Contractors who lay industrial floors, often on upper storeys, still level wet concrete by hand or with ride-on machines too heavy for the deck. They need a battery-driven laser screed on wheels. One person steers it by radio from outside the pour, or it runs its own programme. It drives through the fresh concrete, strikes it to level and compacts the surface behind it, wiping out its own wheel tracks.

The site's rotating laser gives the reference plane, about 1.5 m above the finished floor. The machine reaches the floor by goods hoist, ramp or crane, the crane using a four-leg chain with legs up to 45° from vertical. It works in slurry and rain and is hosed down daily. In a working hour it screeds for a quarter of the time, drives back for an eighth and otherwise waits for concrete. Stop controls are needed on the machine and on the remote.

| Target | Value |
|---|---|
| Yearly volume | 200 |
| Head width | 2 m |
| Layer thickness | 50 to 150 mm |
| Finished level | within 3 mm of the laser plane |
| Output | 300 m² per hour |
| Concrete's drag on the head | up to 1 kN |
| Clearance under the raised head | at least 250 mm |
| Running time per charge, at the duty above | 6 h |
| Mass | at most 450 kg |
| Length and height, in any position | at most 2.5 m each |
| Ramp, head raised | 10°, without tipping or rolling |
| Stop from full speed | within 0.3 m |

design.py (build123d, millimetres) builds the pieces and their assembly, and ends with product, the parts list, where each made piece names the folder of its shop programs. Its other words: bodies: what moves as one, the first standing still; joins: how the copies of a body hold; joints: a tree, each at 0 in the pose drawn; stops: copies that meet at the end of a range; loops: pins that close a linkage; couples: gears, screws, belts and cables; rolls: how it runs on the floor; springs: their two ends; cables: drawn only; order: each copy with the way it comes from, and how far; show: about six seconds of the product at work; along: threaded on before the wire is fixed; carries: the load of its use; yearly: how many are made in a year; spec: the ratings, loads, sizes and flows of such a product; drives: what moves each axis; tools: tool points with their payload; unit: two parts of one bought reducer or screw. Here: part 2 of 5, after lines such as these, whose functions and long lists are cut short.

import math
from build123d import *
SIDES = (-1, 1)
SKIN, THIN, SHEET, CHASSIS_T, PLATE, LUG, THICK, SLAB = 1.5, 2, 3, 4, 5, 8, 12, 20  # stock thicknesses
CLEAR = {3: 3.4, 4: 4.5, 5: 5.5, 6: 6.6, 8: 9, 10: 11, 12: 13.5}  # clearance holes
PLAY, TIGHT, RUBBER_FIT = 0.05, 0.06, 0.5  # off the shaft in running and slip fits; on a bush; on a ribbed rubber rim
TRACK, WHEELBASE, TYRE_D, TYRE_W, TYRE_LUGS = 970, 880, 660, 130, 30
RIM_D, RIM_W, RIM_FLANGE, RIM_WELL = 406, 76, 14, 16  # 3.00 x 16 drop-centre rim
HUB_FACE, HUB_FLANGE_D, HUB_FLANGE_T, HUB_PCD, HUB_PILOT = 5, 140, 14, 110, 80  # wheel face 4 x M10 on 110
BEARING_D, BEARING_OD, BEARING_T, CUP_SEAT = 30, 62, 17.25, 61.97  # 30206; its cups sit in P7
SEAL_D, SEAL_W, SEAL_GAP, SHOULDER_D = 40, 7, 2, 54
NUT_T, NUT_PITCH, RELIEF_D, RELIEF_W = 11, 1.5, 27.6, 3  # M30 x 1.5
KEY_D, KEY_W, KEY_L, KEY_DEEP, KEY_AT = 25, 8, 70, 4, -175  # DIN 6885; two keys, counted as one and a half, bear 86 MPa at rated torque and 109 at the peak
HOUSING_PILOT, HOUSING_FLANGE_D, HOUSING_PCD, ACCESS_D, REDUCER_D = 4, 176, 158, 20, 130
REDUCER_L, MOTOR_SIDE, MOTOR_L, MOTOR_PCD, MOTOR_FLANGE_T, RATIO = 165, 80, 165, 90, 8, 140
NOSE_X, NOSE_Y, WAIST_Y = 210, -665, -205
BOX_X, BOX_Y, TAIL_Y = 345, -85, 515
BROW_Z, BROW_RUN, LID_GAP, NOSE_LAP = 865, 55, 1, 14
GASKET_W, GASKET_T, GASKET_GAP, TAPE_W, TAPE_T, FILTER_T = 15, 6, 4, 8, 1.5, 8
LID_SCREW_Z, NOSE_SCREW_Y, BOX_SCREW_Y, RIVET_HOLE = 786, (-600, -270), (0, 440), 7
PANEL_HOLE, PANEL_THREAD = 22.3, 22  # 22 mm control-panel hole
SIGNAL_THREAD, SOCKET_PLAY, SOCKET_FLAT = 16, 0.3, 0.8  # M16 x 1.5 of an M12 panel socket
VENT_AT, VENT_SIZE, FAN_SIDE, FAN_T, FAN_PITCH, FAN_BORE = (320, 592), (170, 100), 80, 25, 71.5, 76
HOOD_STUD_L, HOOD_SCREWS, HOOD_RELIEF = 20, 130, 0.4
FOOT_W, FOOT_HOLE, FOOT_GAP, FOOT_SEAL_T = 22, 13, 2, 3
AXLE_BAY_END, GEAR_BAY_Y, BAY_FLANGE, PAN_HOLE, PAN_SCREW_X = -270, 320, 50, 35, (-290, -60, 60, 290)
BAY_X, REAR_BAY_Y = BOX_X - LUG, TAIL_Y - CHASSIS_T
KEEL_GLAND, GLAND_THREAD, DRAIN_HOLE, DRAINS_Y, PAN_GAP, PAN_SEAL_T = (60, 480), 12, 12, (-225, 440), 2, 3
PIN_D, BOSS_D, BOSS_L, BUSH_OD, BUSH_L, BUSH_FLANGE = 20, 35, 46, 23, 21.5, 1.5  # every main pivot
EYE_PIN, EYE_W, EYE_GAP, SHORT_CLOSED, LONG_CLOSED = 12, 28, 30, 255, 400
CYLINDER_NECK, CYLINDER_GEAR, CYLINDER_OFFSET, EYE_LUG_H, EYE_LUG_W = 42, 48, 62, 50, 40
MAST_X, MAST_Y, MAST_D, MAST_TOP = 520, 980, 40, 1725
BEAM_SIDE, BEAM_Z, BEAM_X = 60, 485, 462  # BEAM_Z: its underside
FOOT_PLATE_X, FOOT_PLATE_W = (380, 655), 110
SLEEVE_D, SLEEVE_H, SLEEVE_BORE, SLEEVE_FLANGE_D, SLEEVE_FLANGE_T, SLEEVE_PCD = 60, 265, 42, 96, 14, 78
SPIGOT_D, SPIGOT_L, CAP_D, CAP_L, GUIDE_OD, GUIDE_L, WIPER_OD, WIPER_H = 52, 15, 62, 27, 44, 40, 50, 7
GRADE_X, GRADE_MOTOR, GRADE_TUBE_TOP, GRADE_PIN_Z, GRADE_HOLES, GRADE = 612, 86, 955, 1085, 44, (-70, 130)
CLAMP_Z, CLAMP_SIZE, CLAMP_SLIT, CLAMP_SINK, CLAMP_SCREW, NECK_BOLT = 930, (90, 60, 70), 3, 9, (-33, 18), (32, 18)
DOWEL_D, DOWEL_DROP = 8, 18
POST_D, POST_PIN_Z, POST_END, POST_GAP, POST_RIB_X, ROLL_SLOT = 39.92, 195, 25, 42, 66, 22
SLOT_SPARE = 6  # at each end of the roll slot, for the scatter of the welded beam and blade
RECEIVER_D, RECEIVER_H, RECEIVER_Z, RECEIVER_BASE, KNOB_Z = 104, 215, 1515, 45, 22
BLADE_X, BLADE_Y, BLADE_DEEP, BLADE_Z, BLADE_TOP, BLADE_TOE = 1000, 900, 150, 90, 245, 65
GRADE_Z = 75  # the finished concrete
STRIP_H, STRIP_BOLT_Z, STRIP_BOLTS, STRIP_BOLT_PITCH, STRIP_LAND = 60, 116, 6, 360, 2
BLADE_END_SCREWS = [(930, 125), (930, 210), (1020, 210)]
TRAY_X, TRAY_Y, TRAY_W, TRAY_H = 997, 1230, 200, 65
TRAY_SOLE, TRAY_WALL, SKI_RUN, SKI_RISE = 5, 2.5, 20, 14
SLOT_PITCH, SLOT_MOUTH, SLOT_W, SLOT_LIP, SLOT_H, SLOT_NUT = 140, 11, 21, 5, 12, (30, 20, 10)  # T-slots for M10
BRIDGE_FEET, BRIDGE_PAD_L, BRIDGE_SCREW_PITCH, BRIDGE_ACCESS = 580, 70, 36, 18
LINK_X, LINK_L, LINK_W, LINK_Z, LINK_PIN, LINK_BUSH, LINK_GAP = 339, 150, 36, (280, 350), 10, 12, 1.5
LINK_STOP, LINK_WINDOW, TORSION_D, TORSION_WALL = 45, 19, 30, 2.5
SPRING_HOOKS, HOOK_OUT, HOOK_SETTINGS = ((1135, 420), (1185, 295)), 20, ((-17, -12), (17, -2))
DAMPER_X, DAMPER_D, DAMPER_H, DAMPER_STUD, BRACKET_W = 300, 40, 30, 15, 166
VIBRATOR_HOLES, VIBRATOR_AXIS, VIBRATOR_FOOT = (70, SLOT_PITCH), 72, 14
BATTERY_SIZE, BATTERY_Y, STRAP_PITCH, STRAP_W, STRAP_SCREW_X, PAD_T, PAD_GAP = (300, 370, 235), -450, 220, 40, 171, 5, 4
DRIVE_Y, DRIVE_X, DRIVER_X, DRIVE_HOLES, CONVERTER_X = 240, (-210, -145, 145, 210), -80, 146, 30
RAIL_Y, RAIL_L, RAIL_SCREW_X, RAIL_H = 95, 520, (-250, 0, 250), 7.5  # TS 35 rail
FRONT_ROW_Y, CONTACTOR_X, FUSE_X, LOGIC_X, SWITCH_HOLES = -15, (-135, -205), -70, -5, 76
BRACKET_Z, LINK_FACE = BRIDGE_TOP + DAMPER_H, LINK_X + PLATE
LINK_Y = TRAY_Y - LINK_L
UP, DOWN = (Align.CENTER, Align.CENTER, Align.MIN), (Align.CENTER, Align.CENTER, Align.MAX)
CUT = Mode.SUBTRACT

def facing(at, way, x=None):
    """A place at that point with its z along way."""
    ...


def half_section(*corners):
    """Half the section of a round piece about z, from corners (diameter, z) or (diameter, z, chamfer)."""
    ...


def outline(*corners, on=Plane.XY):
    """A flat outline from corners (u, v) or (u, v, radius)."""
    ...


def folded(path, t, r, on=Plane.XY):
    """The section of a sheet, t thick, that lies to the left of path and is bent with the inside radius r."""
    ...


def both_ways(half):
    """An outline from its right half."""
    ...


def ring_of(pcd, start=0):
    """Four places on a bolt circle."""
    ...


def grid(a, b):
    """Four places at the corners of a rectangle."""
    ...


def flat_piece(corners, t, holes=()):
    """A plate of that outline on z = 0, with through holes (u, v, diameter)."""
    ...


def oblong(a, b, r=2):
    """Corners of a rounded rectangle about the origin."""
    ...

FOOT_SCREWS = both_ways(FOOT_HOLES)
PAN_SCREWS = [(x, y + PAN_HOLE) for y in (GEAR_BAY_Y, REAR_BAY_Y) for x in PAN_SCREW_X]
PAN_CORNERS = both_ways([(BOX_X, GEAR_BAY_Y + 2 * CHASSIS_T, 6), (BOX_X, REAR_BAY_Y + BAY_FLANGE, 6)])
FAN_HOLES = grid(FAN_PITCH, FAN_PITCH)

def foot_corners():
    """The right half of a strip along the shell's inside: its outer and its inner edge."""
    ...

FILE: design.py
def make_foot_plate():
    """Drawn about the mast, +x outward: carries the guide sleeve and the grade cylinder."""
    inner, outer = (x - MAST_X for x in FOOT_PLATE_X)
    edge = [(inner, 22, 4), (-50, FOOT_PLATE_W / 2, 30), (50, FOOT_PLATE_W / 2, 30), (outer, 34, 10)]
    holes = [(0, 0, SPIGOT_D + 0.3), *[(u, v, 8) for u, v in ring_of(SLEEVE_PCD, 45)], *[(GRADE_X - MAST_X + u, v, CLEAR[6]) for u, v in grid(GRADE_HOLES, GRADE_HOLES)]]  # M8
    return flat_piece([*edge[::-1], *[(u, -v, r) for u, v, r in edge]], THICK, holes)


SLEEVE_ENDS = (-THICK - SPIGOT_L - 1, SLEEVE_H + SPIGOT_L)


def make_guide_sleeve():
    (low, high), spigot = SLEEVE_ENDS, SPIGOT_D - PLAY
    with BuildPart() as sleeve:
        revolve(half_section((GUIDE_OD, low, 0.8), (spigot, low, 0.8), (spigot, 0), (SLEEVE_FLANGE_D, 0, 0.5), (SLEEVE_FLANGE_D, SLEEVE_FLANGE_T, 1), (SLEEVE_D, SLEEVE_FLANGE_T, 1),
                             (SLEEVE_D, SLEEVE_H, 0.5), (spigot, SLEEVE_H), (spigot, high, 0.8), (GUIDE_OD, high, 0.8), (GUIDE_OD, high - GUIDE_L), (SLEEVE_BORE, high - GUIDE_L),
                             (SLEEVE_BORE, low + GUIDE_L), (GUIDE_OD, low + GUIDE_L)), Axis.Z)
        with Locations(*ring_of(SLEEVE_PCD, 45)):
            Hole(CLEAR[8] / 2)
    return sleeve.part


def make_wiper_cap():
    """Slips on each end of a sleeve, whose end lies on z = 0, and is held by a set screw; it traps the wiper and the bush."""
    seat, top, room = SPIGOT_D, CAP_L - SPIGOT_L, WIPER_H
    with BuildPart() as cap:
        revolve(half_section((seat, -SPIGOT_L + 0.5, 0.8), (CAP_D, -SPIGOT_L + 0.5, 0.5), (CAP_D, top, 2), (MAST_D + 1, top, 0.5), (MAST_D + 1, room), (WIPER_OD, room), (WIPER_OD, 0), (seat, 0)), Axis.Z)
        with Locations(facing((0, CAP_D / 2, -SPIGOT_L / 2), (0, 1, 0))):
            Hole(4 / 2, CAP_D / 4)  # M4
    return cap.part


POST_L = CLAMP_Z - POST_PIN_Z + POST_END


def make_post():
    """Ground and chromed tube, about its pin."""
    with BuildPart() as post:
        bore, top = MAST_D - 2 * SHEET, POST_L - POST_END
        revolve(half_section((bore, -POST_END), (POST_D, -POST_END, 1), (POST_D, top, 1), (bore, top)), Axis.Z)
        with Locations(Plane.XZ):
            Hole(PIN_D / 2)
            with Locations((0, top - DOWEL_DROP)):
                Hole(DOWEL_D / 2)
    return post.part


def make_mast():
    with BuildPart() as mast:
        Cylinder(MAST_D / 2, MAST_TOP - CLAMP_Z, align=UP)
        Hole(MAST_D / 2 - SHEET)
    return mast.part


def make_mast_clamp():
    """A block with two jaws, +x outward: one is drawn onto the post, the other onto the mast. The head hangs on a dowel through block and post, which the swan necks trap."""
    long, wide, high = CLAMP_SIZE
    with BuildPart() as clamp:
        Box(long, wide, high)
        Hole(MAST_D / 2)
        chamfer(clamp.edges().filter_by(GeomType.CIRCLE), 1)
        with Locations((-long / 4, 0, 0)):
            Box(long / 2, CLAMP_SLIT, high, mode=CUT)
            Box(long / 2, wide, CLAMP_SLIT, mode=CUT)  # parts the jaws
        with Locations(Plane.XZ.offset(wide / 2)):
            with Locations((0, -DOWEL_DROP)):
                Hole(DOWEL_D / 2)
            with Locations(*[(CLAMP_SCREW[0], s * CLAMP_SCREW[1]) for s in SIDES]):
                Hole(8 / 2)  # M8 beyond the slit
                CounterBoreHole(CLEAR[8] / 2, 7, CLAMP_SINK, wide / 2)
            with Locations(*[(NECK_BOLT[0], s * NECK_BOLT[1]) for s in SIDES]):
                Hole(CLEAR[8] / 2)
    return clamp.part


NECK_EYE = (GRADE_X - MAST_X, GRADE_PIN_Z - CLAMP_Z)


def make_swan_neck():
    """Reaches from the clamp, about whose middle it is drawn, up and out to the grade cylinder's rod."""
    u, v = NECK_EYE
    corners = [(-5, -33, 5), (52, -33, 10), (56, 70, 80), (u + 22, v - 18, 12), (u + 14, v + 22, 16), (38, v - 5, 50), (-5, 50, 80)]
    return flat_piece(corners, PLATE, [(u, v, CLEAR[12]), *[(NECK_BOLT[0], s * NECK_BOLT[1], CLEAR[8]) for s in SIDES]])


# ---------------------------------------------------------------- blade and vibrating plate

BLADE_BACK, BLADE_UNDER, WEB_Y = BLADE_Y + BLADE_DEEP, BLADE_TOP - THIN, BLADE_Y + THIN
BLADE_INSIDE = [(WEB_Y + 4, BLADE_UNDER), (WEB_Y, BLADE_UNDER - 4), (WEB_Y, BLADE_Z + THIN + 4), (WEB_Y + 4, BLADE_Z + THIN)]  # what the ribs fit
STRIP_BOLT_X = [(k - (STRIP_BOLTS - 1) / 2) * STRIP_BOLT_PITCH for k in range(STRIP_BOLTS)]


def make_blade():
    path = [(BLADE_BACK, BLADE_TOP), (BLADE_Y, BLADE_TOP), (BLADE_Y, BLADE_Z), (BLADE_Y + BLADE_TOE, BLADE_Z)]
    with BuildPart() as blade:
        extrude(folded(path, THIN, THIN, Plane.YZ), BLADE_X, both=True)
        with BuildSketch(Plane.XY.offset(BLADE_TOP)):
            with Locations(*[(s * MAST_X, MAST_Y) for s in SIDES]):
                SlotOverall(MAST_D + 2 * ROLL_SLOT + 30, POST_GAP)  # the posts lean and slide in these as the blade rolls
        extrude(amount=-THIN, mode=CUT)
        with Locations(*[facing((x, BLADE_Y, STRIP_BOLT_Z), (0, -1, 0)) for x in STRIP_BOLT_X]):
            Hole(CLEAR[8] / 2, THIN)
    return blade.part


def make_wear_strip():
    """The striking edge lies along x; slots take up its wear"""
    with BuildPart() as strip:
        with BuildSketch():
            Rectangle(2 * BLADE_X, STRIP_H, align=(Align.CENTER, Align.MIN))
            with Locations(*[(x, STRIP_BOLT_Z - GRADE_Z) for x in STRIP_BOLT_X]):
                SlotOverall(17, CLEAR[8], rotation=90, mode=CUT)
        extrude(amount=PLATE)
        chamfer(strip.edges().filter_by(Axis.X).group_by(Axis.Y)[0].sort_by(Axis.Z)[0], PLATE - STRIP_LAND)
    return strip.part


BLADE_RIB = [*BLADE_INSIDE, (BLADE_Y + 70, BLADE_Z + THIN, 10), (BLADE_BACK - 3, BLADE_UNDER - 55, 10), (BLADE_BACK - 3, BLADE_UNDER)]


def make_blade_end_rib():
    return flat_piece(BLADE_RIB, PLATE, [(y, z, 6) for y, z in BLADE_END_SCREWS])  # M6


def make_post_rib():
    """One on each side of a post: they tie its lugs to the blade's web and toe"""
    return flat_piece(BLADE_RIB, SHEET)


def make_blade_end_plate():
    front, low, top = BLADE_Y - 15, GRADE_Z + 3, BLADE_TOP + 3
    return flat_piece([(front, low, 15), (BLADE_BACK, low, 15), (BLADE_BACK, top, 6), (front, top, 6)], SHEET, [(y, z, CLEAR[6]) for y, z in BLADE_END_SCREWS])


def post_lug(slot):
    """Spans two ribs under the blade's top, drawn about the post's pin; in a slot the pin runs toward +x."""
    top = BLADE_UNDER - POST_PIN_Z
    with BuildPart() as lug:
        extrude(outline(*both_ways([(POST_RIB_X - 18, -26, 20), (POST_RIB_X, 0), (POST_RIB_X, top)])), LUG)
        with BuildSketch():
            if slot:
                with Locations((slot / 2, 0)):
                    SlotOverall(slot + PIN_D + 2 * SLOT_SPARE, PIN_D + 0.2)
            else:
                Circle(PIN_D / 2)
        extrude(amount=LUG, mode=CUT)
    return lug.part


def make_post_lug():
    return post_lug(0)


def make_slotted_lug():
    return post_lug(ROLL_SLOT)


def make_link_rib():
    """Stiffens the blade and carries two links, their stop and a spring, whose post has a softer and a harder place beside it"""
    (low, high), (y, z) = LINK_Z, SPRING_HOOKS[0]
    stop, back, front = LINK_Y + LINK_STOP, LINK_Y + 20, BLADE_BACK + 1
    corners = [*BLADE_INSIDE, (BLADE_Y + BLADE_TOE, BLADE_Z + THIN), (back, BLADE_TOP - 35, 30), (back, high - 35, 10), (stop + 15, high - 14, 10), (y + 34, z + 16, 12), (y - 25, z + 16, 20),
               (front, high + 10, 30), (front, BLADE_UNDER)]
    taps = [(LINK_Y, low), (LINK_Y, high), (stop, high), (y, z), *[(y + u, z + v) for u, v in HOOK_SETTINGS]]  # M8
    return flat_piece(corners, PLATE, [*[(*at, 8) for at in taps], (BLADE_Y + 55, BLADE_TOP - 60, 60)])


def make_plate_link():
    with BuildPart() as link:
        with BuildSketch():
            with Locations((LINK_L / 2, 0)):
                SlotCenterToCenter(LINK_L, LINK_W + 2)
        extrude(amount=LUG)
        with Locations((0, 0), (LINK_L, 0)):
            Hole(LINK_BUSH / 2)
        with Locations((LINK_STOP, 0)):
            Hole(LINK_WINDOW / 2)  # the stop screw stands in an upper link's, the torsion tube drains through a lower one's
    return link.part


def make_torsion_tube():
    """Welded between the lower links, so that the plate stays parallel to the blade"""
    with BuildPart() as tube:
        Cylinder(TORSION_D / 2, 2 * (LINK_FACE + LINK_GAP))
        Hole(TORSION_D / 2 - TORSION_WALL)
    return tube.part


def make_link_bracket():
    """Stands on two dampers, +x outward; its upright carries the links' rear ends"""
    outer, top = LINK_FACE - DAMPER_X, LINK_Z[1] + 20 - BRACKET_Z
    hook = (SPRING_HOOKS[1][0] - TRAY_Y, SPRING_HOOKS[1][1] - BRACKET_Z)
    with BuildPart() as bracket:
        extrude(folded([(-20, 0), (outer, 0), (outer, top)], PLATE, PLATE, Plane.XZ), BRACKET_W / 2, both=True)
        for s in SIDES:
            extrude(outline((s * BRACKET_W / 2, 32), (s * BRACKET_W / 2, top), (s * 18, top), on=Plane.YZ), outer, mode=CUT)
        with Locations(*[(0, s * SLOT_PITCH / 2) for s in SIDES]):
            Hole(CLEAR[8] / 2)
        with Locations(Plane.YZ.offset(outer)):
            with Locations(*[(0, z - BRACKET_Z) for z in LINK_Z], *[(s * hook[0], hook[1]) for s in SIDES]):
                Hole(8 / 2, PLATE)  # M8
    return bracket.part


def tray_section():
    """The extruded section of plate and bridge, as corners of its outline and of its one void: a closed box with two T-slots, on a thick sole whose front turns up."""
    mid, half = SLOT_PITCH / 2, TRAY_W / 2
    side, lip, floor = mid + SLOT_W / 2 + TRAY_WALL, TRAY_H - SLOT_LIP, TRAY_H - SLOT_LIP - SLOT_H
    slot = [(mid + SLOT_MOUTH / 2, TRAY_H), (mid + SLOT_MOUTH / 2, lip), (mid + SLOT_W / 2, lip), (mid + SLOT_W / 2, floor)]
    slot += [(2 * mid - u, v) for u, v in slot[::-1]]
    ski = [(-side, TRAY_SOLE + 3), (2 - half, SKI_RISE + 4), (-half, SKI_RISE), (SKI_RUN - half, 0)]
    outside = [(half, 0), (half, TRAY_SOLE), *both_ways([(side, TRAY_SOLE), (side, TRAY_H), *slot])[:-1], *ski]
    wall, under, inner = side - TRAY_WALL, floor - TRAY_WALL, mid - SLOT_W / 2 - TRAY_WALL
    return outside, both_ways([(wall, TRAY_SOLE), (wall, under), (inner, under), (inner, TRAY_H - TRAY_WALL)])


def tray_length(half):
    outside, void = tray_section()
    with BuildPart() as length:
        extrude(outline(*outside, on=Plane.YZ), half, both=True)
        extrude(outline(*void, on=Plane.YZ), half, both=True, mode=CUT)
    return length.part


def make_tray():
    """The vibrating plate; it is only bolted to its bridge, and is renewed when the sole has worn."""
    return tray_length(TRAY_X)


BRIDGE_SCREWS = [(s * BRIDGE_FEET + x, y) for s in SIDES for x, y in grid(BRIDGE_SCREW_PITCH, SLOT_PITCH)]


def make_vibrator_bridge():
    """Takes the vibrator's force to the nodes of the plate's first bending mode, which wet concrete brings from 120 Hz down to 50: it is hardly stirred there, and no stress passes 25 MPa.

    The ends stay open for the hose
    """
    with BuildPart() as bridge:
        add(tray_length(BRIDGE_FEET + BRIDGE_PAD_L / 2))
        with Locations(*[(x, y, TRAY_H) for x, y in BRIDGE_SCREWS]):
            CounterBoreHole(CLEAR[10] / 2, BRIDGE_ACCESS / 2, TRAY_H - TRAY_SOLE)
    return bridge.part


def make_bridge_pad():
    return flat_piece(oblong(BRIDGE_PAD_L, SLOT_PITCH + 30, 6), THICK, [(x, y, CLEAR[10]) for x, y in grid(BRIDGE_SCREW_PITCH, SLOT_PITCH)])


def make_tray_end_plate():
    """Welded on where the plate bears no stress; the slot nuts slide in past it."""
    mid, half, floor = SLOT_PITCH / 2, TRAY_W / 2, TRAY_H - SLOT_LIP - SLOT_H
    top = both_ways([(half, TRAY_H, 3), (mid + SLOT_W / 2, TRAY_H), (mid + SLOT_W / 2, floor), (mid - SLOT_W / 2, floor), (mid - SLOT_W / 2, TRAY_H)])
    return flat_piece([(half, 0, 2), *top, (-half, SKI_RISE, 3), (SKI_RUN - half, 0)], SHEET)


# ---------------------------------------------------------------- standard parts

CAP_HEAD = {3: (5.5, 2.5), 4: (7, 3), 5: (8.5, 4), 6: (10, 5), 8: (13, 6), 10: (16, 8), 12: (18, 10)}  # head, key
BUTTON_HEAD = {4: (7.6, 2.2, 2.5), 5: (9.5, 2.75, 3), 6: (10.5, 3.3, 4), 8: (14, 4.4, 5)}  # head, height, key
LOCK_NUT = {4: (7, 3.2, 5), 6: (10, 5.2, 7), 8: (13, 6.8, 9.2), 12: (18, 10.8, 14.4)}  # across flats, hexagon, in all


def hexagon(across_flats, z):
    with BuildSketch(Plane.XY.offset(z)) as flat:
        RegularPolygon(across_flats / 2, 6, major_radius=False)
    return flat.sketch


def cap_screw(d, length):
    head, key = CAP_HEAD[d]
    with BuildPart() as screw:
        revolve(half_section((0, -length), (d, -length, d / 12), (d, 0), (head, 0), (head, d, d / 10), (0, d)), Axis.Z)
        extrude(hexagon(key, d), -0.55 * d, mode=CUT)
    return screw.part


def button_screw(d, length):
    head, high, key = BUTTON_HEAD[d]
    with BuildPart() as screw:
        revolve(half_section((0, -length), (d, -length, d / 12), (d, 0), (head, 0), (head, 0.15 * high), (0.85 * head, 0.55 * high), (1.25 * key, high), (0, high)), Axis.Z)
        extrude(hexagon(key, high), -0.7 * high, mode=CUT)
    return screw.part


def lock_nut(d):
    flats, hexagon_h, high = LOCK_NUT[d]
    with BuildPart() as nut:
        extrude(hexagon(flats, 0), hexagon_h)
        Cylinder(0.47 * flats, high, align=UP)
        Hole(d / 2)
    return nut.part


def thin_nut(d, flats, high):
    with BuildPart() as nut:
        extrude(hexagon(flats, 0), high)
        Hole(d / 2)
    return nut.part


def plain_ring(bore, outside, high):
    with BuildPart() as ring:
        Cylinder(outside / 2, high, align=UP)
        Hole(bore / 2)
    return ring.part


def flange_bolt(length):
    """M10."""
    with BuildPart() as bolt:
        revolve(half_section((0, -length), (10, -length, 0.8), (10, 0), (22.3, 0), (22.3, 1.5), (15, 3), (0, 3)), Axis.Z)
        extrude(hexagon(15, 2), 7.2)
    return bolt.part


def set_screw(d, length):
    with BuildPart() as screw:
        revolve(half_section((0, -length), (d, -length, d / 8), (d, 0), (0, 0)), Axis.Z)
        extrude(hexagon(d / 2, 0), -d / 2, mode=CUT)
    return screw.part


def shoulder_screw(d, shoulder, thread, thread_l, head, head_h):
    with BuildPart() as screw:
        revolve(half_section((0, -thread_l), (thread, -thread_l, 0.7), (thread, 0), (d - PLAY, 0), (d - PLAY, shoulder), (head, shoulder), (head, shoulder + head_h, 0.8), (0, shoulder + head_h)), Axis.Z)
        extrude(hexagon(d / 2, shoulder + head_h), -0.6 * head_h, mode=CUT)
    return screw.part


def flanged_bush(bore, outside, length, flange, t):
    with BuildPart() as bush:
        revolve(half_section((bore, t - length), (outside + TIGHT, t - length, 0.4), (outside + TIGHT, 0), (flange, 0), (flange, t), (bore, t, 0.5)), Axis.Z)
    return bush.part


def make_rivet_nut():
    """Swelled in its hole; the collar that setting folds behind the sheet is left off"""
    with BuildPart() as nut:
        revolve(half_section((5, -12), (RIVET_HOLE + TIGHT, -12, 0.4), (RIVET_HOLE + TIGHT, 0), (10, 0), (10, LID_GAP), (5, LID_GAP)), Axis.Z)
    return nut.part


PLUG_RIBS = (-4, -8, -12)  # they are 0.5 over the tube's bore, and are drawn as they sit in it


def tube_plug(w, h):
    with BuildPart() as plug:
        with BuildSketch():
            RectangleRounded(w, h, 2 * SHEET)
        extrude(amount=3)
        with BuildSketch(*[Plane.XY.offset(z) for z in PLUG_RIBS]):
            RectangleRounded(w - 2 * SHEET + TIGHT, h - 2 * SHEET + TIGHT, SHEET)
            RectangleRounded(w - 2 * SHEET - 6, h - 2 * SHEET - 6, 1, mode=CUT)
        extrude(amount=1.2)
        with BuildSketch():
            RectangleRounded(w - 2 * SHEET - 3, h - 2 * SHEET - 3, 2)
            RectangleRounded(w - 2 * SHEET - 6, h - 2 * SHEET - 6, 1, mode=CUT)
        extrude(amount=PLUG_RIBS[-1])
    return plug.part


def make_round_plug():
    bore = MAST_D - 2 * SHEET
    with BuildPart() as plug:
        revolve(half_section((0, 0), (bore - 6, 0), (bore - 6, PLUG_RIBS[-1]), (bore - 3, PLUG_RIBS[-1]), (bore - 3, 0), (MAST_D - 0.5, 0), (MAST_D - 0.5, 4, 1.5), (0, 4)), Axis.Z)
        for z in PLUG_RIBS:
            revolve(half_section((bore - 4, z), (bore + TIGHT, z), (bore + TIGHT, z + 1.2), (bore - 4, z + 1.2)), Axis.Z)
    return plug.part


def make_hub_seal():
    with BuildPart() as seal:
        revolve(half_section((44, 0), (BEARING_OD + RUBBER_FIT, 0, 0.6), (BEARING_OD + RUBBER_FIT, SEAL_W), (56, SEAL_W), (56, 2), (44.5, 2), (45, 6.5), (43, 6.5), (SEAL_D, 5), (42.6, 2), (SEAL_D, 0.7), (SEAL_D, 0.3)), Axis.Z)
    return seal.part


def make_bearing_nut():
    """A slotted socket draws it home from the open end of its bore."""
    with BuildPart() as nut:
        revolve(half_section((BEARING_D, 0), (38, 0), (44, 2), (44, NUT_T - 4), (39, NUT_T - 4), (39, NUT_T, 1), (BEARING_D, NUT_T)), Axis.Z)
        with PolarLocations(22, 4):
            Box(4, 5, 3 * NUT_T, mode=CUT)
    return nut.part


def slot_nut(d):
    """Its top bears under a T-slot's lips."""
    with BuildPart() as nut:
        Box(*SLOT_NUT, align=DOWN)
        Hole(d / 2)
    return nut.part


def make_thumb_screw():
    with BuildPart() as screw:
        revolve(half_section((0, -10), (5, -10, 0.4), (5, 0), (10, 0), (10, 7.5), (20, 7.5, 0.5), (20, 11.5, 0.5), (0, 11.5)), Axis.Z)
    return screw.part


def make_hood_stud():
    with BuildPart() as stud:
        extrude(hexagon(8, 0), HOOD_STUD_L)
        Cylinder(5 / 2, 8, align=DOWN)
        with Locations((0, 0, HOOD_STUD_L)):
            Hole(5 / 2, 12)
    return stud.part


def make_keel_gland():
    """It bears on z = 0; its seal is drawn closed on the 6 mm lead."""
    with BuildPart() as gland:
        revolve(half_section((0, -8), (GLAND_THREAD, -8, 0.6), (GLAND_THREAD, 0), (14, 0), (14, 21, 3), (0, 21)), Axis.Z)
        for z, high in ((0, 4), (8, 8)):
            extrude(hexagon(15, z), high)
        Hole(3)
    return gland.part


def make_drain():
    """An umbrella valve that snaps into a 2 mm floor, whose underside is z = 0: water runs out, slurry can't get in."""
    with BuildPart() as valve:
        revolve(half_section((0, -3), (12, -3), (22, -0.8), (22, 0), (DRAIN_HOLE, 0), (DRAIN_HOLE, THIN), (DRAIN_HOLE + 1.5, THIN), (DRAIN_HOLE - 1, THIN + 2.5), (7, THIN + 2.5), (7, -1), (0, -1)), Axis.Z)
    return valve.part


def make_hub_cap():
    with BuildPart() as cap:
        revolve(half_section((0, 8), (BEARING_OD - 2, 8, 3), (BEARING_OD - 2, -8), (BEARING_OD + RUBBER_FIT, -8, 0.4), (BEARING_OD + RUBBER_FIT, 0), (68, 0), (68, 1.5), (BEARING_OD, 1.5), (BEARING_OD, 9, 3.5), (0, 9)), Axis.Z)
    return cap.part


def make_wiper():
    with BuildPart() as wiper:
        revolve(half_section((42, 0), (WIPER_OD + 0.8, 0), (WIPER_OD + 0.8, WIPER_H), (47, WIPER_H), (45, 3), (43, WIPER_H), (POST_D, WIPER_H - 1)), Axis.Z)
    return wiper.part


def rubber_mount(d, high, thread, stud):
    """Bonded buffer with a stud below and a tapped hole above."""
    with BuildPart() as mount:
        revolve(half_section((0, -stud), (thread, -stud, 0.6), (thread, 0), (d, 0), (d, 2), (d - 3, high / 2), (d, high - 2), (d, high), (thread, high), (thread, high - 10), (0, high - 10)), Axis.Z)
    return mount.part


def make_spring_post():
    with BuildPart() as post:
        revolve(half_section((0, -PLATE), (8, -PLATE, 0.6), (8, 0), (12, 0), (12, HOOK_OUT - 2), (8, HOOK_OUT - 2), (8, HOOK_OUT + 2), (12, HOOK_OUT + 2), (12, HOOK_OUT + 7, 1), (0, HOOK_OUT + 7)), Axis.Z)
        extrude(hexagon(5, HOOK_OUT + 7), -3.5, mode=CUT)
    return post.part


HOOK_SPAN = math.dist(*SPRING_HOOKS)


def make_plate_spring():
    """Along x, from the middle of one post to that of the other."""
    wire, eye = 3, 11
    inset = eye - wire / 2 - 4
    with BuildPart() as spring:
        with Locations(facing((HOOK_SPAN / 2, 0, 0), (1, 0, 0))):
            Cylinder(eye + wire / 2 + 0.3, HOOK_SPAN - 2 * inset - 2 * eye)
            Cylinder(eye - wire / 2, HOOK_SPAN - 2 * inset - 2 * eye - 2 * wire, mode=CUT)
        with Locations((inset, 0), (HOOK_SPAN - inset, 0)):
            Torus(eye, wire / 2)
    return spring.part


# ---------------------------------------------------------------- bought units


def make_tyre():
    bead, crown, half, side = RIM_D / 2, TYRE_D / 2, RIM_W / 2, TYRE_W / 2
    outside = [(bead, half - 15), (bead, half - 3), (bead + 3, half), (bead + RIM_FLANGE + 1, half), (bead + 45, side - 2, 35), (crown - 16, side + 1, 14), (crown, 22, 120)]
    inside = [(crown - 20, 18, 60), (crown - 32, side - 10, 20), (bead + 48, side - 10, 25), (bead + 18, half - 13)]
    flipped = lambda corners: [(r, -z, *rest) for r, z, *rest in corners[::-1]]
    with BuildPart() as tyre:
        revolve(outline(*outside, *flipped(outside), *flipped(inside), *inside, on=Plane.XZ), Axis.Z)
        for s in SIDES:
            pitches = [Rot(0, 0, (k + 0.5 + s / 4) * 360 / TYRE_LUGS) for k in range(TYRE_LUGS)]
            with Locations(*[turn * Pos(crown + 1, 0, s * 42) * Rot(0, -s * 14, 0) * Rot(s * 28, 0, 0) for turn in pitches]):
                Box(28, 26, 76, mode=CUT)  # slanted grooves between the lugs
            revolve(half_section((TYRE_D - 20, s * 24), (TYRE_D + 2, s * 22), (TYRE_D + 2, s * 34), (TYRE_D - 22, s * 31)), Axis.Z, mode=CUT)
    return tyre.part


def make_rim():
    bead, half, well = RIM_D / 2, RIM_W / 2, RIM_D / 2 - RIM_WELL
    lip = [(bead + RIM_FLANGE, half + 8), (bead + RIM_FLANGE, half), (bead, half), (bead, 22), (well, 15)]
    with BuildPart() as rim:
        revolve(folded([*[(r, -z) for r, z in lip], *lip[::-1]], 2.5, 1, Plane.XZ), Axis.Z)
        with BuildSketch(Plane.XY.offset(HUB_FACE)):
            Circle(well - 1)
            Circle(HUB_PILOT / 2, mode=CUT)
            with Locations(*ring_of(HUB_PCD)):
                Circle(CLEAR[10] / 2, mode=CUT)
            for k in range(6):
                add(outline((88, -20, 12), (165, -62, 14), (174, 0, 150), (165, 62, 14), (88, 20, 12)), rotation=60 * k, mode=CUT)  # windows between the spokes
        extrude(amount=PLATE)
        with Locations(facing((well - 1, 0, -4), (-1, 0, 0))):
            Cylinder(4, 32, align=UP)  # valve
    return rim.part


REDUCER_BODY = 130


def make_reducer():
    """Three planetary stages; the mounting face lies on z = 0."""
    rim = REDUCER_D - PLAY
    with BuildPart() as case:
        revolve(half_section((50.1, HOUSING_PILOT), (HUB_PILOT - PLAY, HOUSING_PILOT, 1), (HUB_PILOT - PLAY, 0), (rim, 0), (rim, -20, 1), (115, -20), (115, -REDUCER_BODY, 3), (12.1, -REDUCER_BODY),
                             (12.1, -94), (90, -94), (90, -82), (50.1, -82)), Axis.Z)
        with Locations((0, 0, -REDUCER_BODY)):
            Box(MOTOR_SIDE + 4, MOTOR_SIDE + 4, REDUCER_L - REDUCER_BODY, align=DOWN)
            Cylinder(20, REDUCER_L - REDUCER_BODY, align=DOWN, mode=CUT)
        with Locations(*ring_of(HUB_PCD, 45)):
            Hole(10 / 2, 18)
        with Locations(facing((0, 0, -REDUCER_L), (0, 0, -1), (1, 0, 0))):
            Hole(35.03, 4)
            with Locations(*ring_of(MOTOR_PCD, 45)):
                Hole(6 / 2, 15)
    return case.part


def make_reducer_output():
    with BuildPart() as carrier:
        revolve(half_section((KEY_D, 3, 0.8), (50, 3), (50, -82.1), (89, -82.1), (89, -90), (0, -90), (0, -78), (KEY_D, -78)), Axis.Z)
        with Locations(*[(s * KEY_D / 2, 0, 3) for s in SIDES]):
            Box(6.6, KEY_W + 0.02, 78, align=DOWN, mode=CUT)
    return carrier.part


def motor_shaft(z, length):
    """19 mm, with a flat."""
    with BuildPart() as shaft:
        with BuildSketch(Plane.XY.offset(z)):
            Circle(9.5)
            with Locations((9.5, 0)):
                Rectangle(3, 19, mode=CUT)
        extrude(amount=length)
    return shaft.part


def make_reducer_input():
    with BuildPart() as sun:
        revolve(half_section((0, -90.5), (20, -90.5), (20, -93.9), (12, -93.9), (12, -130.1), (36, -130.1), (36, -159), (0, -159)), Axis.Z)
        add(motor_shaft(-159, 26), mode=CUT)
    return sun.part


def servo_case(side, length):
    """Servo motor with brake and encoder; its flange lies on z = 0."""
    with BuildPart() as case:
        with BuildSketch():
            RectangleRounded(side, side, 3)
        extrude(amount=-length)
        with Locations((0, 0, -MOTOR_FLANGE_T)):
            with Locations(*grid(0.9 * side, 0.9 * side)):
                Box(side / 4, side / 4, length, align=DOWN, mode=CUT)  # room for the screws and their driver
        with BuildSketch(Plane.XY.offset(25 - length), Plane.XY.offset(60 - length)):
            Rectangle(side + 2, side + 2)
            Rectangle(side - 2, side - 2, mode=CUT)
        extrude(amount=1, mode=CUT)  # seams between encoder, brake and stator
    return case.part


WHEEL_MOTOR_PLUGS = (-90, -152)  # power and brake, encoder


def make_wheel_motor():
    with BuildPart() as motor:
        add(servo_case(MOTOR_SIDE, MOTOR_L))
        Cylinder(35, 3, align=UP)
        revolve(half_section((0, 3), (22.1, 3), (22.1, -15), (41, -15), (41, -100), (12.1, -100), (12.1, -150), (0, -150)), Axis.Z, mode=CUT)
        with Locations(*ring_of(MOTOR_PCD, 45)):
            Hole(CLEAR[6] / 2, MOTOR_FLANGE_T)
        with Locations(*[facing((MOTOR_SIDE / 2, 0, z), (1, 0, 0)) for z in WHEEL_MOTOR_PLUGS]):
            Cylinder(8, 20, align=UP)
    return motor.part


def make_wheel_motor_rotor():
    with BuildPart() as rotor:
        revolve(half_section((0, 4), (22, 4), (22, -15.1), (40, -15.1), (40, -99.9), (12, -99.9), (12, -149), (0, -149)), Axis.Z)
        add(motor_shaft(4, 27))
    return rotor.part


CYLINDER_GLAND = (0, CYLINDER_OFFSET + 39, CYLINDER_NECK + CYLINDER_GEAR / 2)


def push_rod_case(closed):
    """About its rear eye, whose pin runs along y; the rod leaves along z, the motor lies at +y."""
    top, gear_top = closed - 32, CYLINDER_NECK + CYLINDER_GEAR
    with BuildPart() as case:
        with BuildSketch(Plane.XZ):
            with Locations((0, CYLINDER_NECK / 2)):
                SlotCenterToCenter(CYLINDER_NECK, EYE_W, rotation=90)
            Circle(EYE_PIN / 2 + 0.05, mode=CUT)
        extrude(amount=EYE_W / 2, both=True)
        with BuildSketch(Plane.XY.offset(CYLINDER_NECK)):
            with Locations((0, CYLINDER_OFFSET / 2)):
                SlotCenterToCenter(CYLINDER_OFFSET, 62, rotation=90)
        extrude(amount=CYLINDER_GEAR)
        revolve(half_section((EYE_W + 0.2, gear_top), (42, gear_top), (42, top - 16), (45, top - 16), (45, top, 2), (EYE_W + 0.2, top)), Axis.Z)
        with Locations((0, CYLINDER_OFFSET, gear_top)):
            Cylinder(28, 120, align=UP)
        with BuildSketch(Plane.XY.offset(gear_top + 120)):
            with Locations((0, CYLINDER_OFFSET)):
                RegularPolygon(5, 6, major_radius=False)
        extrude(amount=8)  # a ratchet winds the rod by hand here
        with Locations(facing(CYLINDER_GLAND, (0, 1, 0))):
            Cylinder(8, 10, align=DOWN)
    return case.part


def push_rod(closed):
    """About its eye."""
    with BuildPart() as rod:
        end = CYLINDER_NECK + CYLINDER_GEAR + 1 - closed
        revolve(half_section((0, 16), (EYE_W, 16, 3), (EYE_W, end), (20, end), (20, -25), (0, -25)), Axis.Z)
        with Locations(Plane.XZ):
            Hole(EYE_PIN / 2 + 0.05)
    return rod.part


GRADE_BELT_H, GRADE_MOTOR_SIDE, GRADE_MOTOR_L, GRADE_MOTOR_PLUGS = 50, 60, 175, (135, 205)


def make_grade_cylinder():
    """Belt case and screw tube, standing on z = 0, +x outward."""
    with BuildPart() as case:
        with BuildSketch():
            with Locations((GRADE_MOTOR / 2, 0)):
                RectangleRounded(GRADE_MOTOR + 66, 66, 8)
        extrude(amount=GRADE_BELT_H)
        with BuildSketch():
            RectangleRounded(48, 48, 7)
        extrude(amount=GRADE_TUBE_TOP - BEAM_Z)
        with Locations((0, 0, GRADE_BELT_H)):
            Cylinder(12.6, GRADE_TUBE_TOP - BEAM_Z, align=UP, mode=CUT)
        with Locations(*grid(GRADE_HOLES, GRADE_HOLES)):
            Cylinder(3, 12, align=UP, mode=CUT)  # M6
    return case.part


def make_grade_motor():
    with BuildPart() as motor:
        with Locations(facing((0, 0, GRADE_BELT_H), (0, 0, -1), (1, 0, 0))):
            add(servo_case(GRADE_MOTOR_SIDE, GRADE_MOTOR_L))
        with Locations(*[facing((0, GRADE_MOTOR_SIDE / 2, z), (0, 1, 0)) for z in GRADE_MOTOR_PLUGS]):
            Cylinder(8, 20, align=UP)
    return motor.part


def make_grade_rod():
    """About its eye, on which a bolt draws the swan necks tight."""
    with BuildPart() as rod:
        Cylinder(12.5, 440, align=DOWN)
        with Locations(Plane.XZ):
            Cylinder(14, CLAMP_SIZE[1])
            Hole(EYE_PIN / 2 + 0.05)
    return rod.part


VIBRATOR_END = 68


def make_vibrator():
    """About its shaft, which runs along z; the feet lie at -y."""
    with BuildPart() as case:
        revolve(half_section((0, -VIBRATOR_END), (120, -VIBRATOR_END), (120, -56), (100, -56), (100, 56), (120, 56), (120, VIBRATOR_END), (0, VIBRATOR_END)), Axis.Z)
        with Locations((0, -VIBRATOR_AXIS, 0)):
            Box(VIBRATOR_HOLES[1] + 26, VIBRATOR_FOOT, VIBRATOR_HOLES[0] + 30, align=(Align.CENTER, Align.MIN, Align.CENTER))
            Box(70, 45, VIBRATOR_HOLES[0] + 30, align=(Align.CENTER, Align.MIN, Align.CENTER))
        with Locations((0, 62, 0)):
            Box(56, 44, 56)  # terminal box
        with Locations(*[(0, 0, 12 * k) for k in (-4, -3, 3, 4)]):
            Cylinder(55, 3)  # cooling ribs
        room = [(0, VIBRATOR_END), (20.1, VIBRATOR_END), (20.1, 45), (52, 45)]
        revolve(half_section(*room, *[(d, -z, *rest) for d, z, *rest in room[::-1]]), Axis.Z, mode=CUT)
        with Locations(*[facing((x, VIBRATOR_FOOT - VIBRATOR_AXIS, z), (0, 1, 0)) for z, x in grid(*VIBRATOR_HOLES)]):
            Hole(CLEAR[10] / 2, VIBRATOR_FOOT)
    return case.part


def make_vibrator_cover():
    with BuildPart() as cover:
        revolve(half_section((102, 0), (120, 0), (120, 3), (108, 3), (108, 67, 10), (0, 67), (0, 63), (102, 63, 9)), Axis.Z)
    return cover.part


def make_vibrator_rotor():
    with BuildPart() as rotor:
        Cylinder(10, 230)
        Cylinder(25, 89.8)
        with BuildSketch(Plane.XY.offset(80), Plane.XY.offset(-104)):  # two weights, 23 kg mm together: 2.3 kN at 3000 rpm
            Circle(46)
            Rectangle(100, 50, align=(Align.CENTER, Align.MAX), mode=Mode.INTERSECT)
            Circle(17)
        extrude(amount=24)
    return rotor.part


RECEIVER_PLUG = (42, 0, 0)


def make_receiver():
    """Clamp foot and cap of an all-round laser receiver; it slides on the mast."""
    with BuildPart() as base:
        revolve(half_section((MAST_D + 0.2, 0), (66, 0, 2), (66, RECEIVER_BASE - 10), (RECEIVER_D, RECEIVER_BASE - 10, 3), (RECEIVER_D, RECEIVER_BASE), (56, RECEIVER_BASE), (56, RECEIVER_H - 10),
                             (RECEIVER_D, RECEIVER_H - 10), (RECEIVER_D, RECEIVER_H, 3), (MAST_D + 0.2, RECEIVER_H)), Axis.Z)
        with Locations(facing((0, 0, KNOB_Z), (-1, 0, 0))):
            Cylinder(4, 40, align=UP, mode=CUT)  # M8
        with Locations(RECEIVER_PLUG):
            Cylinder(8, RECEIVER_BASE - 10, align=UP)
    return base.part


RECEIVER_RIB, RECEIVER_RIBS = 34, 3


def make_receiver_window():
    with BuildPart() as window:
        with BuildSketch(Plane.XY.offset(RECEIVER_BASE)):
            Circle(RECEIVER_D / 2 - 4)
            Circle(RECEIVER_D / 2 - 7, mode=CUT)
        extrude(amount=RECEIVER_H - RECEIVER_BASE - 10)
    return window.part


def make_receiver_rib():
    with BuildPart() as rib:
        with BuildSketch(Plane.XY.offset(RECEIVER_BASE)):
            Circle(RECEIVER_D / 2 - 1)
            Circle(RECEIVER_D / 2 - 4, mode=CUT)
            Rectangle(RECEIVER_D, RECEIVER_RIB, align=(Align.MIN, Align.CENTER), mode=Mode.INTERSECT)
        extrude(amount=RECEIVER_H - RECEIVER_BASE - 10)
    return rib.part


def footed_box(w, long, high, holes, d, fins=0):
    """A unit's case on a foot with two screw holes along y."""
    with BuildPart() as unit:
        Box(w, holes + 3 * d, SHEET, align=UP)
        Box(w, long, high, align=UP)
        chamfer(unit.edges().group_by(Axis.Z)[-1], 2)
        with Locations(*[(0, s * holes / 2) for s in SIDES]):
            Hole(CLEAR[d] / 2)
        if fins:
            with Locations((-w / 2, 0, 8)):
                with GridLocations(0, long / (fins + 1), 1, fins):
                    Box(16, 6, high, align=UP, mode=CUT)
    return unit.part


def make_servo_drive():
    with BuildPart() as drive:
        add(footed_box(44, 128, 90, DRIVE_HOLES, 4, fins=9))
        with Locations(*[(6, y, 90) for y in DRIVE_PLUGS]):
            Box(14, 20, 10, align=UP)
    return drive.part


DRIVE_PLUGS = (-48, -24, 24, 48, 0)  # supply, CAN, encoder, motor, stop inputs


def make_converter():
    with BuildPart() as converter:
        add(footed_box(110, 128, 50, DRIVE_HOLES, 4, fins=9))
        with Locations((0, -45, 50)):
            Box(70, 14, 10, align=UP)  # terminals
    return converter.part

def studded_box(w, long, high):
    """Contactor or fuse holder, with two M8 terminals."""
    with BuildPart() as unit:
        add(footed_box(w, long, high, SWITCH_HOLES, 4))
        with Locations(*[(0, s * 16, high) for s in SIDES]):
            Cylinder(7, 12, align=UP)
    return unit.part


def make_rail():
    half = [(13.5, 0), (13.5, RAIL_H - 1), (17.5, RAIL_H - 1), (17.5, RAIL_H), (12.5, RAIL_H), (12.5, 1)]
    with BuildPart() as rail:
        extrude(outline(*both_ways(half), on=Plane.YZ), RAIL_L / 2, both=True)
        with Locations(*[(x, 0) for x in RAIL_SCREW_X]):
            Hole(CLEAR[4] / 2)
    return rail.part


RAIL_UNITS = {"Breakers": (108, 70, 6), "Terminals": (130, 45, 13), "Safety relay": (45, 105, 2), "Controller": (140, 70, 3), "Radio": (45, 70, 1)}  # width, height, poles


def rail_unit(name):
    """Its foot clips round the rail's lips."""
    wide, high, poles = RAIL_UNITS[name]
    with BuildPart() as unit:
        side = [(17.7, 3), (16.9, 5.5), (16.9, RAIL_H - 1), (17.5, RAIL_H - 1), (17.5, RAIL_H)]
        shoulder = [(22, high), (22, high - 15), (45, high - 15), (45, RAIL_H), (19, RAIL_H), (19, 3)]
        extrude(outline(*both_ways(shoulder + side), on=Plane.YZ), wide / 2, both=True)
        if poles > 1:
            with Locations((0, 0, high)):
                with GridLocations(wide / poles, 0, poles - 1, 1):
                    Box(1, 90, 4, mode=CUT)
    return unit.part


def make_battery():
    with BuildPart() as pack:
        Box(*BATTERY_SIZE, align=UP)
        fillet(pack.edges().filter_by(Axis.Z), 10)
        with Locations(*[(x, BATTERY_POLES[1], BATTERY_SIZE[2]) for x in (-BATTERY_POLES[0], BATTERY_POLES[0])]):
            Cylinder(12, 16, align=UP)
        with Locations(*[(s * BATTERY_HANDLE_X, 0, BATTERY_SIZE[2]) for s in SIDES]):
            Box(18, 140, 45, align=UP)  # a handle for each of two people, or for a hoist's strap
            Box(18, 116, 33, align=UP, mode=CUT)
    return pack.part


BATTERY_POLES, BATTERY_HANDLE_X = (90, 158), 80


def make_fan():
    with BuildPart() as fan:
        with BuildSketch():
            RectangleRounded(FAN_SIDE, FAN_SIDE, 4)
            Circle(FAN_BORE / 2, mode=CUT)
            Circle(17)
            with Locations(*FAN_HOLES):
                Circle(2.15, mode=CUT)
        extrude(amount=FAN_T)
        Box(FAN_BORE + 2, 4, 3, align=UP)
        Box(4, FAN_BORE + 2, 3, align=UP)
        with Locations(*[Rot(0, 0, k * 360 / 7) * Pos(25, 0, 14) * Rot(40, 0, 0) for k in range(7)]):
            Box(22, 20, 1.2)
    return fan.part


def make_fan_filter():
    """A frame on the fan's screws, outside the wall; its grid snaps off for the mat."""
    with BuildPart() as cassette:
        with BuildSketch():
            RectangleRounded(FAN_SIDE + 2, FAN_SIDE + 2, 4)
            with Locations(*FAN_HOLES):
                Circle(CLEAR[4] / 2, mode=CUT)
        extrude(amount=FILTER_T)
        Cylinder(FAN_BORE / 2, 1, align=UP, mode=CUT)
        with Locations((0, 0, FILTER_T)):
            with GridLocations(0, 9, 1, 7):
                Box(56, 6, 3, mode=CUT)
    return cassette.part


def soft_strip(length, width, t):
    with BuildPart() as strip:
        Box(length, width, t, align=UP)
    return strip.part


def make_wall_seal():
    """Foam tape round the walls' top; the rivet nuts' heads set the gap in which the lids squeeze it."""
    shell = both_ways([(NOSE_X, NOSE_Y), (NOSE_X, WAIST_Y, 2 * TAPE_T), (BOX_X, BOX_Y, 2 * SKIN), (BOX_X, TAIL_Y)])
    with BuildPart() as tape:
        with BuildSketch():
            add(outline(*shell))
            offset(amount=TAPE_T)
            add(outline(*shell), mode=CUT)
        extrude(amount=-TAPE_W)
    return tape.part


def seal_frame(outside, inside, t, screws):
    """Foam tape, laid to a closed frame and pierced by its screws."""
    with BuildPart() as tape:
        extrude(outline(*outside), t)
        extrude(outline(*inside), t, mode=CUT)
        with Locations(*screws):
            Hole(CLEAR[5] / 2)
    return tape.part


def make_foot_seal():
    outer, inner = foot_corners()
    return seal_frame(both_ways(outer[1:-1]), both_ways(inner[1:-1]), FOOT_SEAL_T, FOOT_SCREWS)


def make_pan_seal():
    opening = both_ways([(BAY_X, GEAR_BAY_Y + BAY_FLANGE), (BAY_X, REAR_BAY_Y + 2 * CHASSIS_T)])
    return seal_frame(PAN_CORNERS, opening, PAN_SEAL_T, PAN_SCREWS)


def panel_unit(front, deep):
    """A fitting for a 22 mm hole: front is its half section outside the panel, from the rim to the axis."""
    with BuildPart() as unit:
        revolve(half_section((0, -deep), (18, -deep), (18, -14), (PANEL_THREAD, -14, 0.8), (PANEL_THREAD, 0), *front), Axis.Z)
    return unit.part


def make_lamp():
    return panel_unit([(29, 0), (29, 5), (26, 5), (24, 12, 3), (0, 12)], 42)


def make_beacon():
    with BuildPart() as beacon:
        add(panel_unit([(96, 0), (96, 10), (0, 10)], 25))
        revolve(outline((0, 10), (45, 10), (45, 50, 38), (0, 50), on=Plane.XZ), Axis.Z)
    return beacon.part


def make_antenna():
    return panel_unit([(46, 0), (46, 8), (40, 12), (34, 62, 6), (0, 62)], 25)


def socket(d):
    """A sealed panel socket with a flat on its thread."""
    with BuildPart() as shell:
        revolve(half_section((0, -20), (d - 4, -20), (d - 4, -14), (d, -14, 0.8), (d, 0), (d + 6, 0), (d + 6, 3), (d - 2, 3), (d - 2, 13), (0, 13)), Axis.Z)
        with Locations((0, d / 2, 0)):
            Box(d, 2 * SOCKET_FLAT, 14, align=DOWN, mode=CUT)
    return shell.part


def plug(d):
    with BuildPart() as shell:
        revolve(half_section((0, 13), (d - 2, 13), (d - 2, 4), (d + 4, 4, 1), (d + 4, 20, 1), (d, 20), (d - 2, 42), (12, PLUG_L), (0, PLUG_L)), Axis.Z)
    return shell.part


PLUG_L = 55


def make_release_button():
    return panel_unit([(30, 0), (30, 10, 1), (24, 10), (24, 8), (0, 8)], 42)


def make_charge_socket():
    return panel_unit([(40, 0), (40, 4), (34, 4), (34, 18, 2), (0, 18)], 25)


def make_isolator():
    """Goes in from behind the panel, whose outer face is z = 0."""
    with BuildPart() as switch:
        revolve(half_section((0, -50), (56, -50, 3), (56, -SKIN), (PANEL_THREAD, -SKIN), (PANEL_THREAD, 18, 0.8), (12, 18), (12, 3), (13, 3), (13, 0), (0, 0)), Axis.Z)
        with Locations(*[(s * 14, 0, -50) for s in SIDES]):
            Cylinder(7, 12, align=DOWN)  # terminals
    return switch.part


def make_isolator_key():
    with BuildPart() as key:
        Cylinder(6, 22, align=UP)
        Cone(6, 6.4, 3, align=UP)  # the bead that keeps it in
        with BuildSketch(Plane.XY.offset(20)):
            SlotOverall(52, 14)
        extrude(amount=18)
    return key.part


# ---------------------------------------------------------------- catalogue parts

TAPER_ROLLER_BEARING_BORE = 30  # bore
TAPER_ROLLER_BEARING_OD = 62  # outside diameter
TAPER_ROLLER_BEARING_T = 17.25  # width in all, back to back
TAPER_ROLLER_BEARING_B = 16  # width of the inner ring
TAPER_ROLLER_BEARING_CW = 14  # width of the outer ring
TAPER_ROLLER_BEARING_RI = 1  # inner ring: corner radius at the back, smallest
TAPER_ROLLER_BEARING_RO = 1.0  # outer ring: corner radius at the back, smallest
TAPER_ROLLER_BEARING_ROLLER = 7.5  # roller diameter, middle
TAPER_ROLLER_BEARING_N = 16  # rollers
TAPER_ROLLER_BEARING_ANGLE = 13.856  # outer raceway from the axis
TAPER_ROLLER_BEARING_LEAN = 11.927  # roller axis from the shaft's axis
TAPER_ROLLER_BEARING_APEX = -100.123  # height where the cones meet
TAPER_ROLLER_BEARING_S = 111.295  # from there to the roller's middle


def make_taper_roller_bearing_outer_ring():
    slope = math.tan(math.radians(TAPER_ROLLER_BEARING_ANGLE))
    with BuildPart() as ring:
        Cylinder(TAPER_ROLLER_BEARING_OD / 2, TAPER_ROLLER_BEARING_CW, align=(Align.CENTER, Align.CENTER, Align.MIN))
        fillet(ring.edges().filter_by(GeomType.CIRCLE).sort_by(Axis.Z)[0], TAPER_ROLLER_BEARING_RO)
        Cone(0.04 - TAPER_ROLLER_BEARING_APEX * slope, 0.04 + (TAPER_ROLLER_BEARING_CW - TAPER_ROLLER_BEARING_APEX) * slope, TAPER_ROLLER_BEARING_CW, align=(Align.CENTER, Align.CENTER, Align.MIN), mode=Mode.SUBTRACT)
    return ring.part


def make_taper_roller_bearing_inner_ring():
    half = math.radians(TAPER_ROLLER_BEARING_ANGLE - TAPER_ROLLER_BEARING_LEAN)  # the roller's own taper
    slope = math.tan(math.radians(TAPER_ROLLER_BEARING_LEAN) - half)
    long = 0.68 * TAPER_ROLLER_BEARING_B
    low, high = TAPER_ROLLER_BEARING_T - 0.87 * TAPER_ROLLER_BEARING_B, TAPER_ROLLER_BEARING_T - 0.19 * TAPER_ROLLER_BEARING_B  # the raceway lies between two ribs
    r_low, r_high = (low - TAPER_ROLLER_BEARING_APEX) * slope + 0.05, (high - TAPER_ROLLER_BEARING_APEX) * slope + 0.05
    cage = (TAPER_ROLLER_BEARING_BORE + TAPER_ROLLER_BEARING_OD) / 4 + 0.2 * TAPER_ROLLER_BEARING_ROLLER
    flare = 0.41 * TAPER_ROLLER_BEARING_B * math.tan(math.radians(TAPER_ROLLER_BEARING_LEAN))
    with BuildPart() as ring:
        with Locations((0, 0, (low + high) / 2)):
            Cone(cage - flare, cage + flare, 0.82 * TAPER_ROLLER_BEARING_B)
            Cone(cage - flare - 0.12 * TAPER_ROLLER_BEARING_ROLLER, cage + flare - 0.12 * TAPER_ROLLER_BEARING_ROLLER, 0.82 * TAPER_ROLLER_BEARING_B, mode=Mode.SUBTRACT)
        with Locations(*[Rot(0, 0, 360 * k / TAPER_ROLLER_BEARING_N) * Pos(0, 0, TAPER_ROLLER_BEARING_APEX) * Rot(0, TAPER_ROLLER_BEARING_LEAN, 0) * Pos(0, 0, TAPER_ROLLER_BEARING_S) for k in range(TAPER_ROLLER_BEARING_N)]):
            Cone((TAPER_ROLLER_BEARING_S - long / 2) * math.tan(half), (TAPER_ROLLER_BEARING_S + long / 2) * math.tan(half), long)
        with BuildSketch(Plane.XZ):
            Polygon((TAPER_ROLLER_BEARING_BORE / 2, TAPER_ROLLER_BEARING_T - TAPER_ROLLER_BEARING_B), (r_low + 0.12 * TAPER_ROLLER_BEARING_ROLLER, TAPER_ROLLER_BEARING_T - TAPER_ROLLER_BEARING_B), (r_low + 0.12 * TAPER_ROLLER_BEARING_ROLLER, low), (r_low, low), (r_high, high),
                    (r_high + 0.35 * TAPER_ROLLER_BEARING_ROLLER, high), (r_high + 0.35 * TAPER_ROLLER_BEARING_ROLLER, TAPER_ROLLER_BEARING_T), (TAPER_ROLLER_BEARING_BORE / 2, TAPER_ROLLER_BEARING_T), align=None)
        revolve(axis=Axis.Z)
        fillet(ring.edges().filter_by(GeomType.CIRCLE).group_by(Axis.Z)[-1].sort_by(SortBy.RADIUS)[0], TAPER_ROLLER_BEARING_RI)
    return ring.part


ROD_END_D = 12  # bore in the ball (H7)
ROD_END_TH = 12  # thread
ROD_END_PITCH = 1.75  # thread pitch
ROD_END_B = 16  # ball width
ROD_END_C = 12  # eye width
ROD_END_HEAD = 32  # eye diameter
ROD_END_BALL = 22.23  # ball diameter
ROD_END_H = 54  # ball's centre to the end of the stud
ROD_END_TL = 33  # thread length


def make_rod_end_body():
    with BuildPart() as body:
        with Locations(Location((0, 0, 0), (90, 0, 0))):
            Cylinder(ROD_END_HEAD / 2, ROD_END_C)
        fillet(body.edges().filter_by(GeomType.CIRCLE), ROD_END_C * 0.15)
        with BuildSketch(Plane.XZ):  # half of the neck and stud, turned about z
            with BuildLine():
                Polyline((0, -ROD_END_BALL / 4 - ROD_END_HEAD / 4), (ROD_END_TH * 0.58, -ROD_END_BALL / 4 - ROD_END_HEAD / 4), (ROD_END_TH * 0.56, -ROD_END_HEAD / 2 - ROD_END_PITCH), (ROD_END_TH / 2, ROD_END_TL - ROD_END_H), (ROD_END_TH / 2, ROD_END_PITCH - ROD_END_H), (ROD_END_TH / 2 - ROD_END_PITCH * 0.7, -ROD_END_H), (0, -ROD_END_H), close=True)
            make_face()
        revolve(axis=Axis.Z)
        with Locations(Location((0, ROD_END_C / 2, 0), (90, 0, 0)), Location((0, -ROD_END_C / 2, 0), (90, 0, 0))):
            Cylinder(ROD_END_BALL * 0.35 + ROD_END_HEAD * 0.15, ROD_END_C * 0.1, mode=Mode.SUBTRACT)  # the race lies a little below the eye's faces
        Sphere(ROD_END_BALL / 2 + 0.03, mode=Mode.SUBTRACT)
    return body.part


def make_rod_end_ball():
    with BuildPart() as ball:
        Sphere(ROD_END_BALL / 2)
        Box(ROD_END_BALL, ROD_END_B, ROD_END_BALL, mode=Mode.INTERSECT)
        with Locations(Location((0, 0, 0), (90, 0, 0))):
            Cylinder(ROD_END_D / 2, ROD_END_B, mode=Mode.SUBTRACT)
    return ball.part


LARGE_CIRCLIP_T = 1.2  # ring thickness
LARGE_CIRCLIP_LUG = 4  # height of the lugs, across the ring
LARGE_CIRCLIP_B = 2.6  # ring's width opposite the gap
LARGE_CIRCLIP_HOLE = 2  # plier holes
LARGE_CIRCLIP_WIDE = 4  # width of a lug, along the ring
LARGE_CIRCLIP_GROOVE = 19  # groove diameter
LARGE_CIRCLIP_GAP = 3.6  # gap between the lugs, fitted
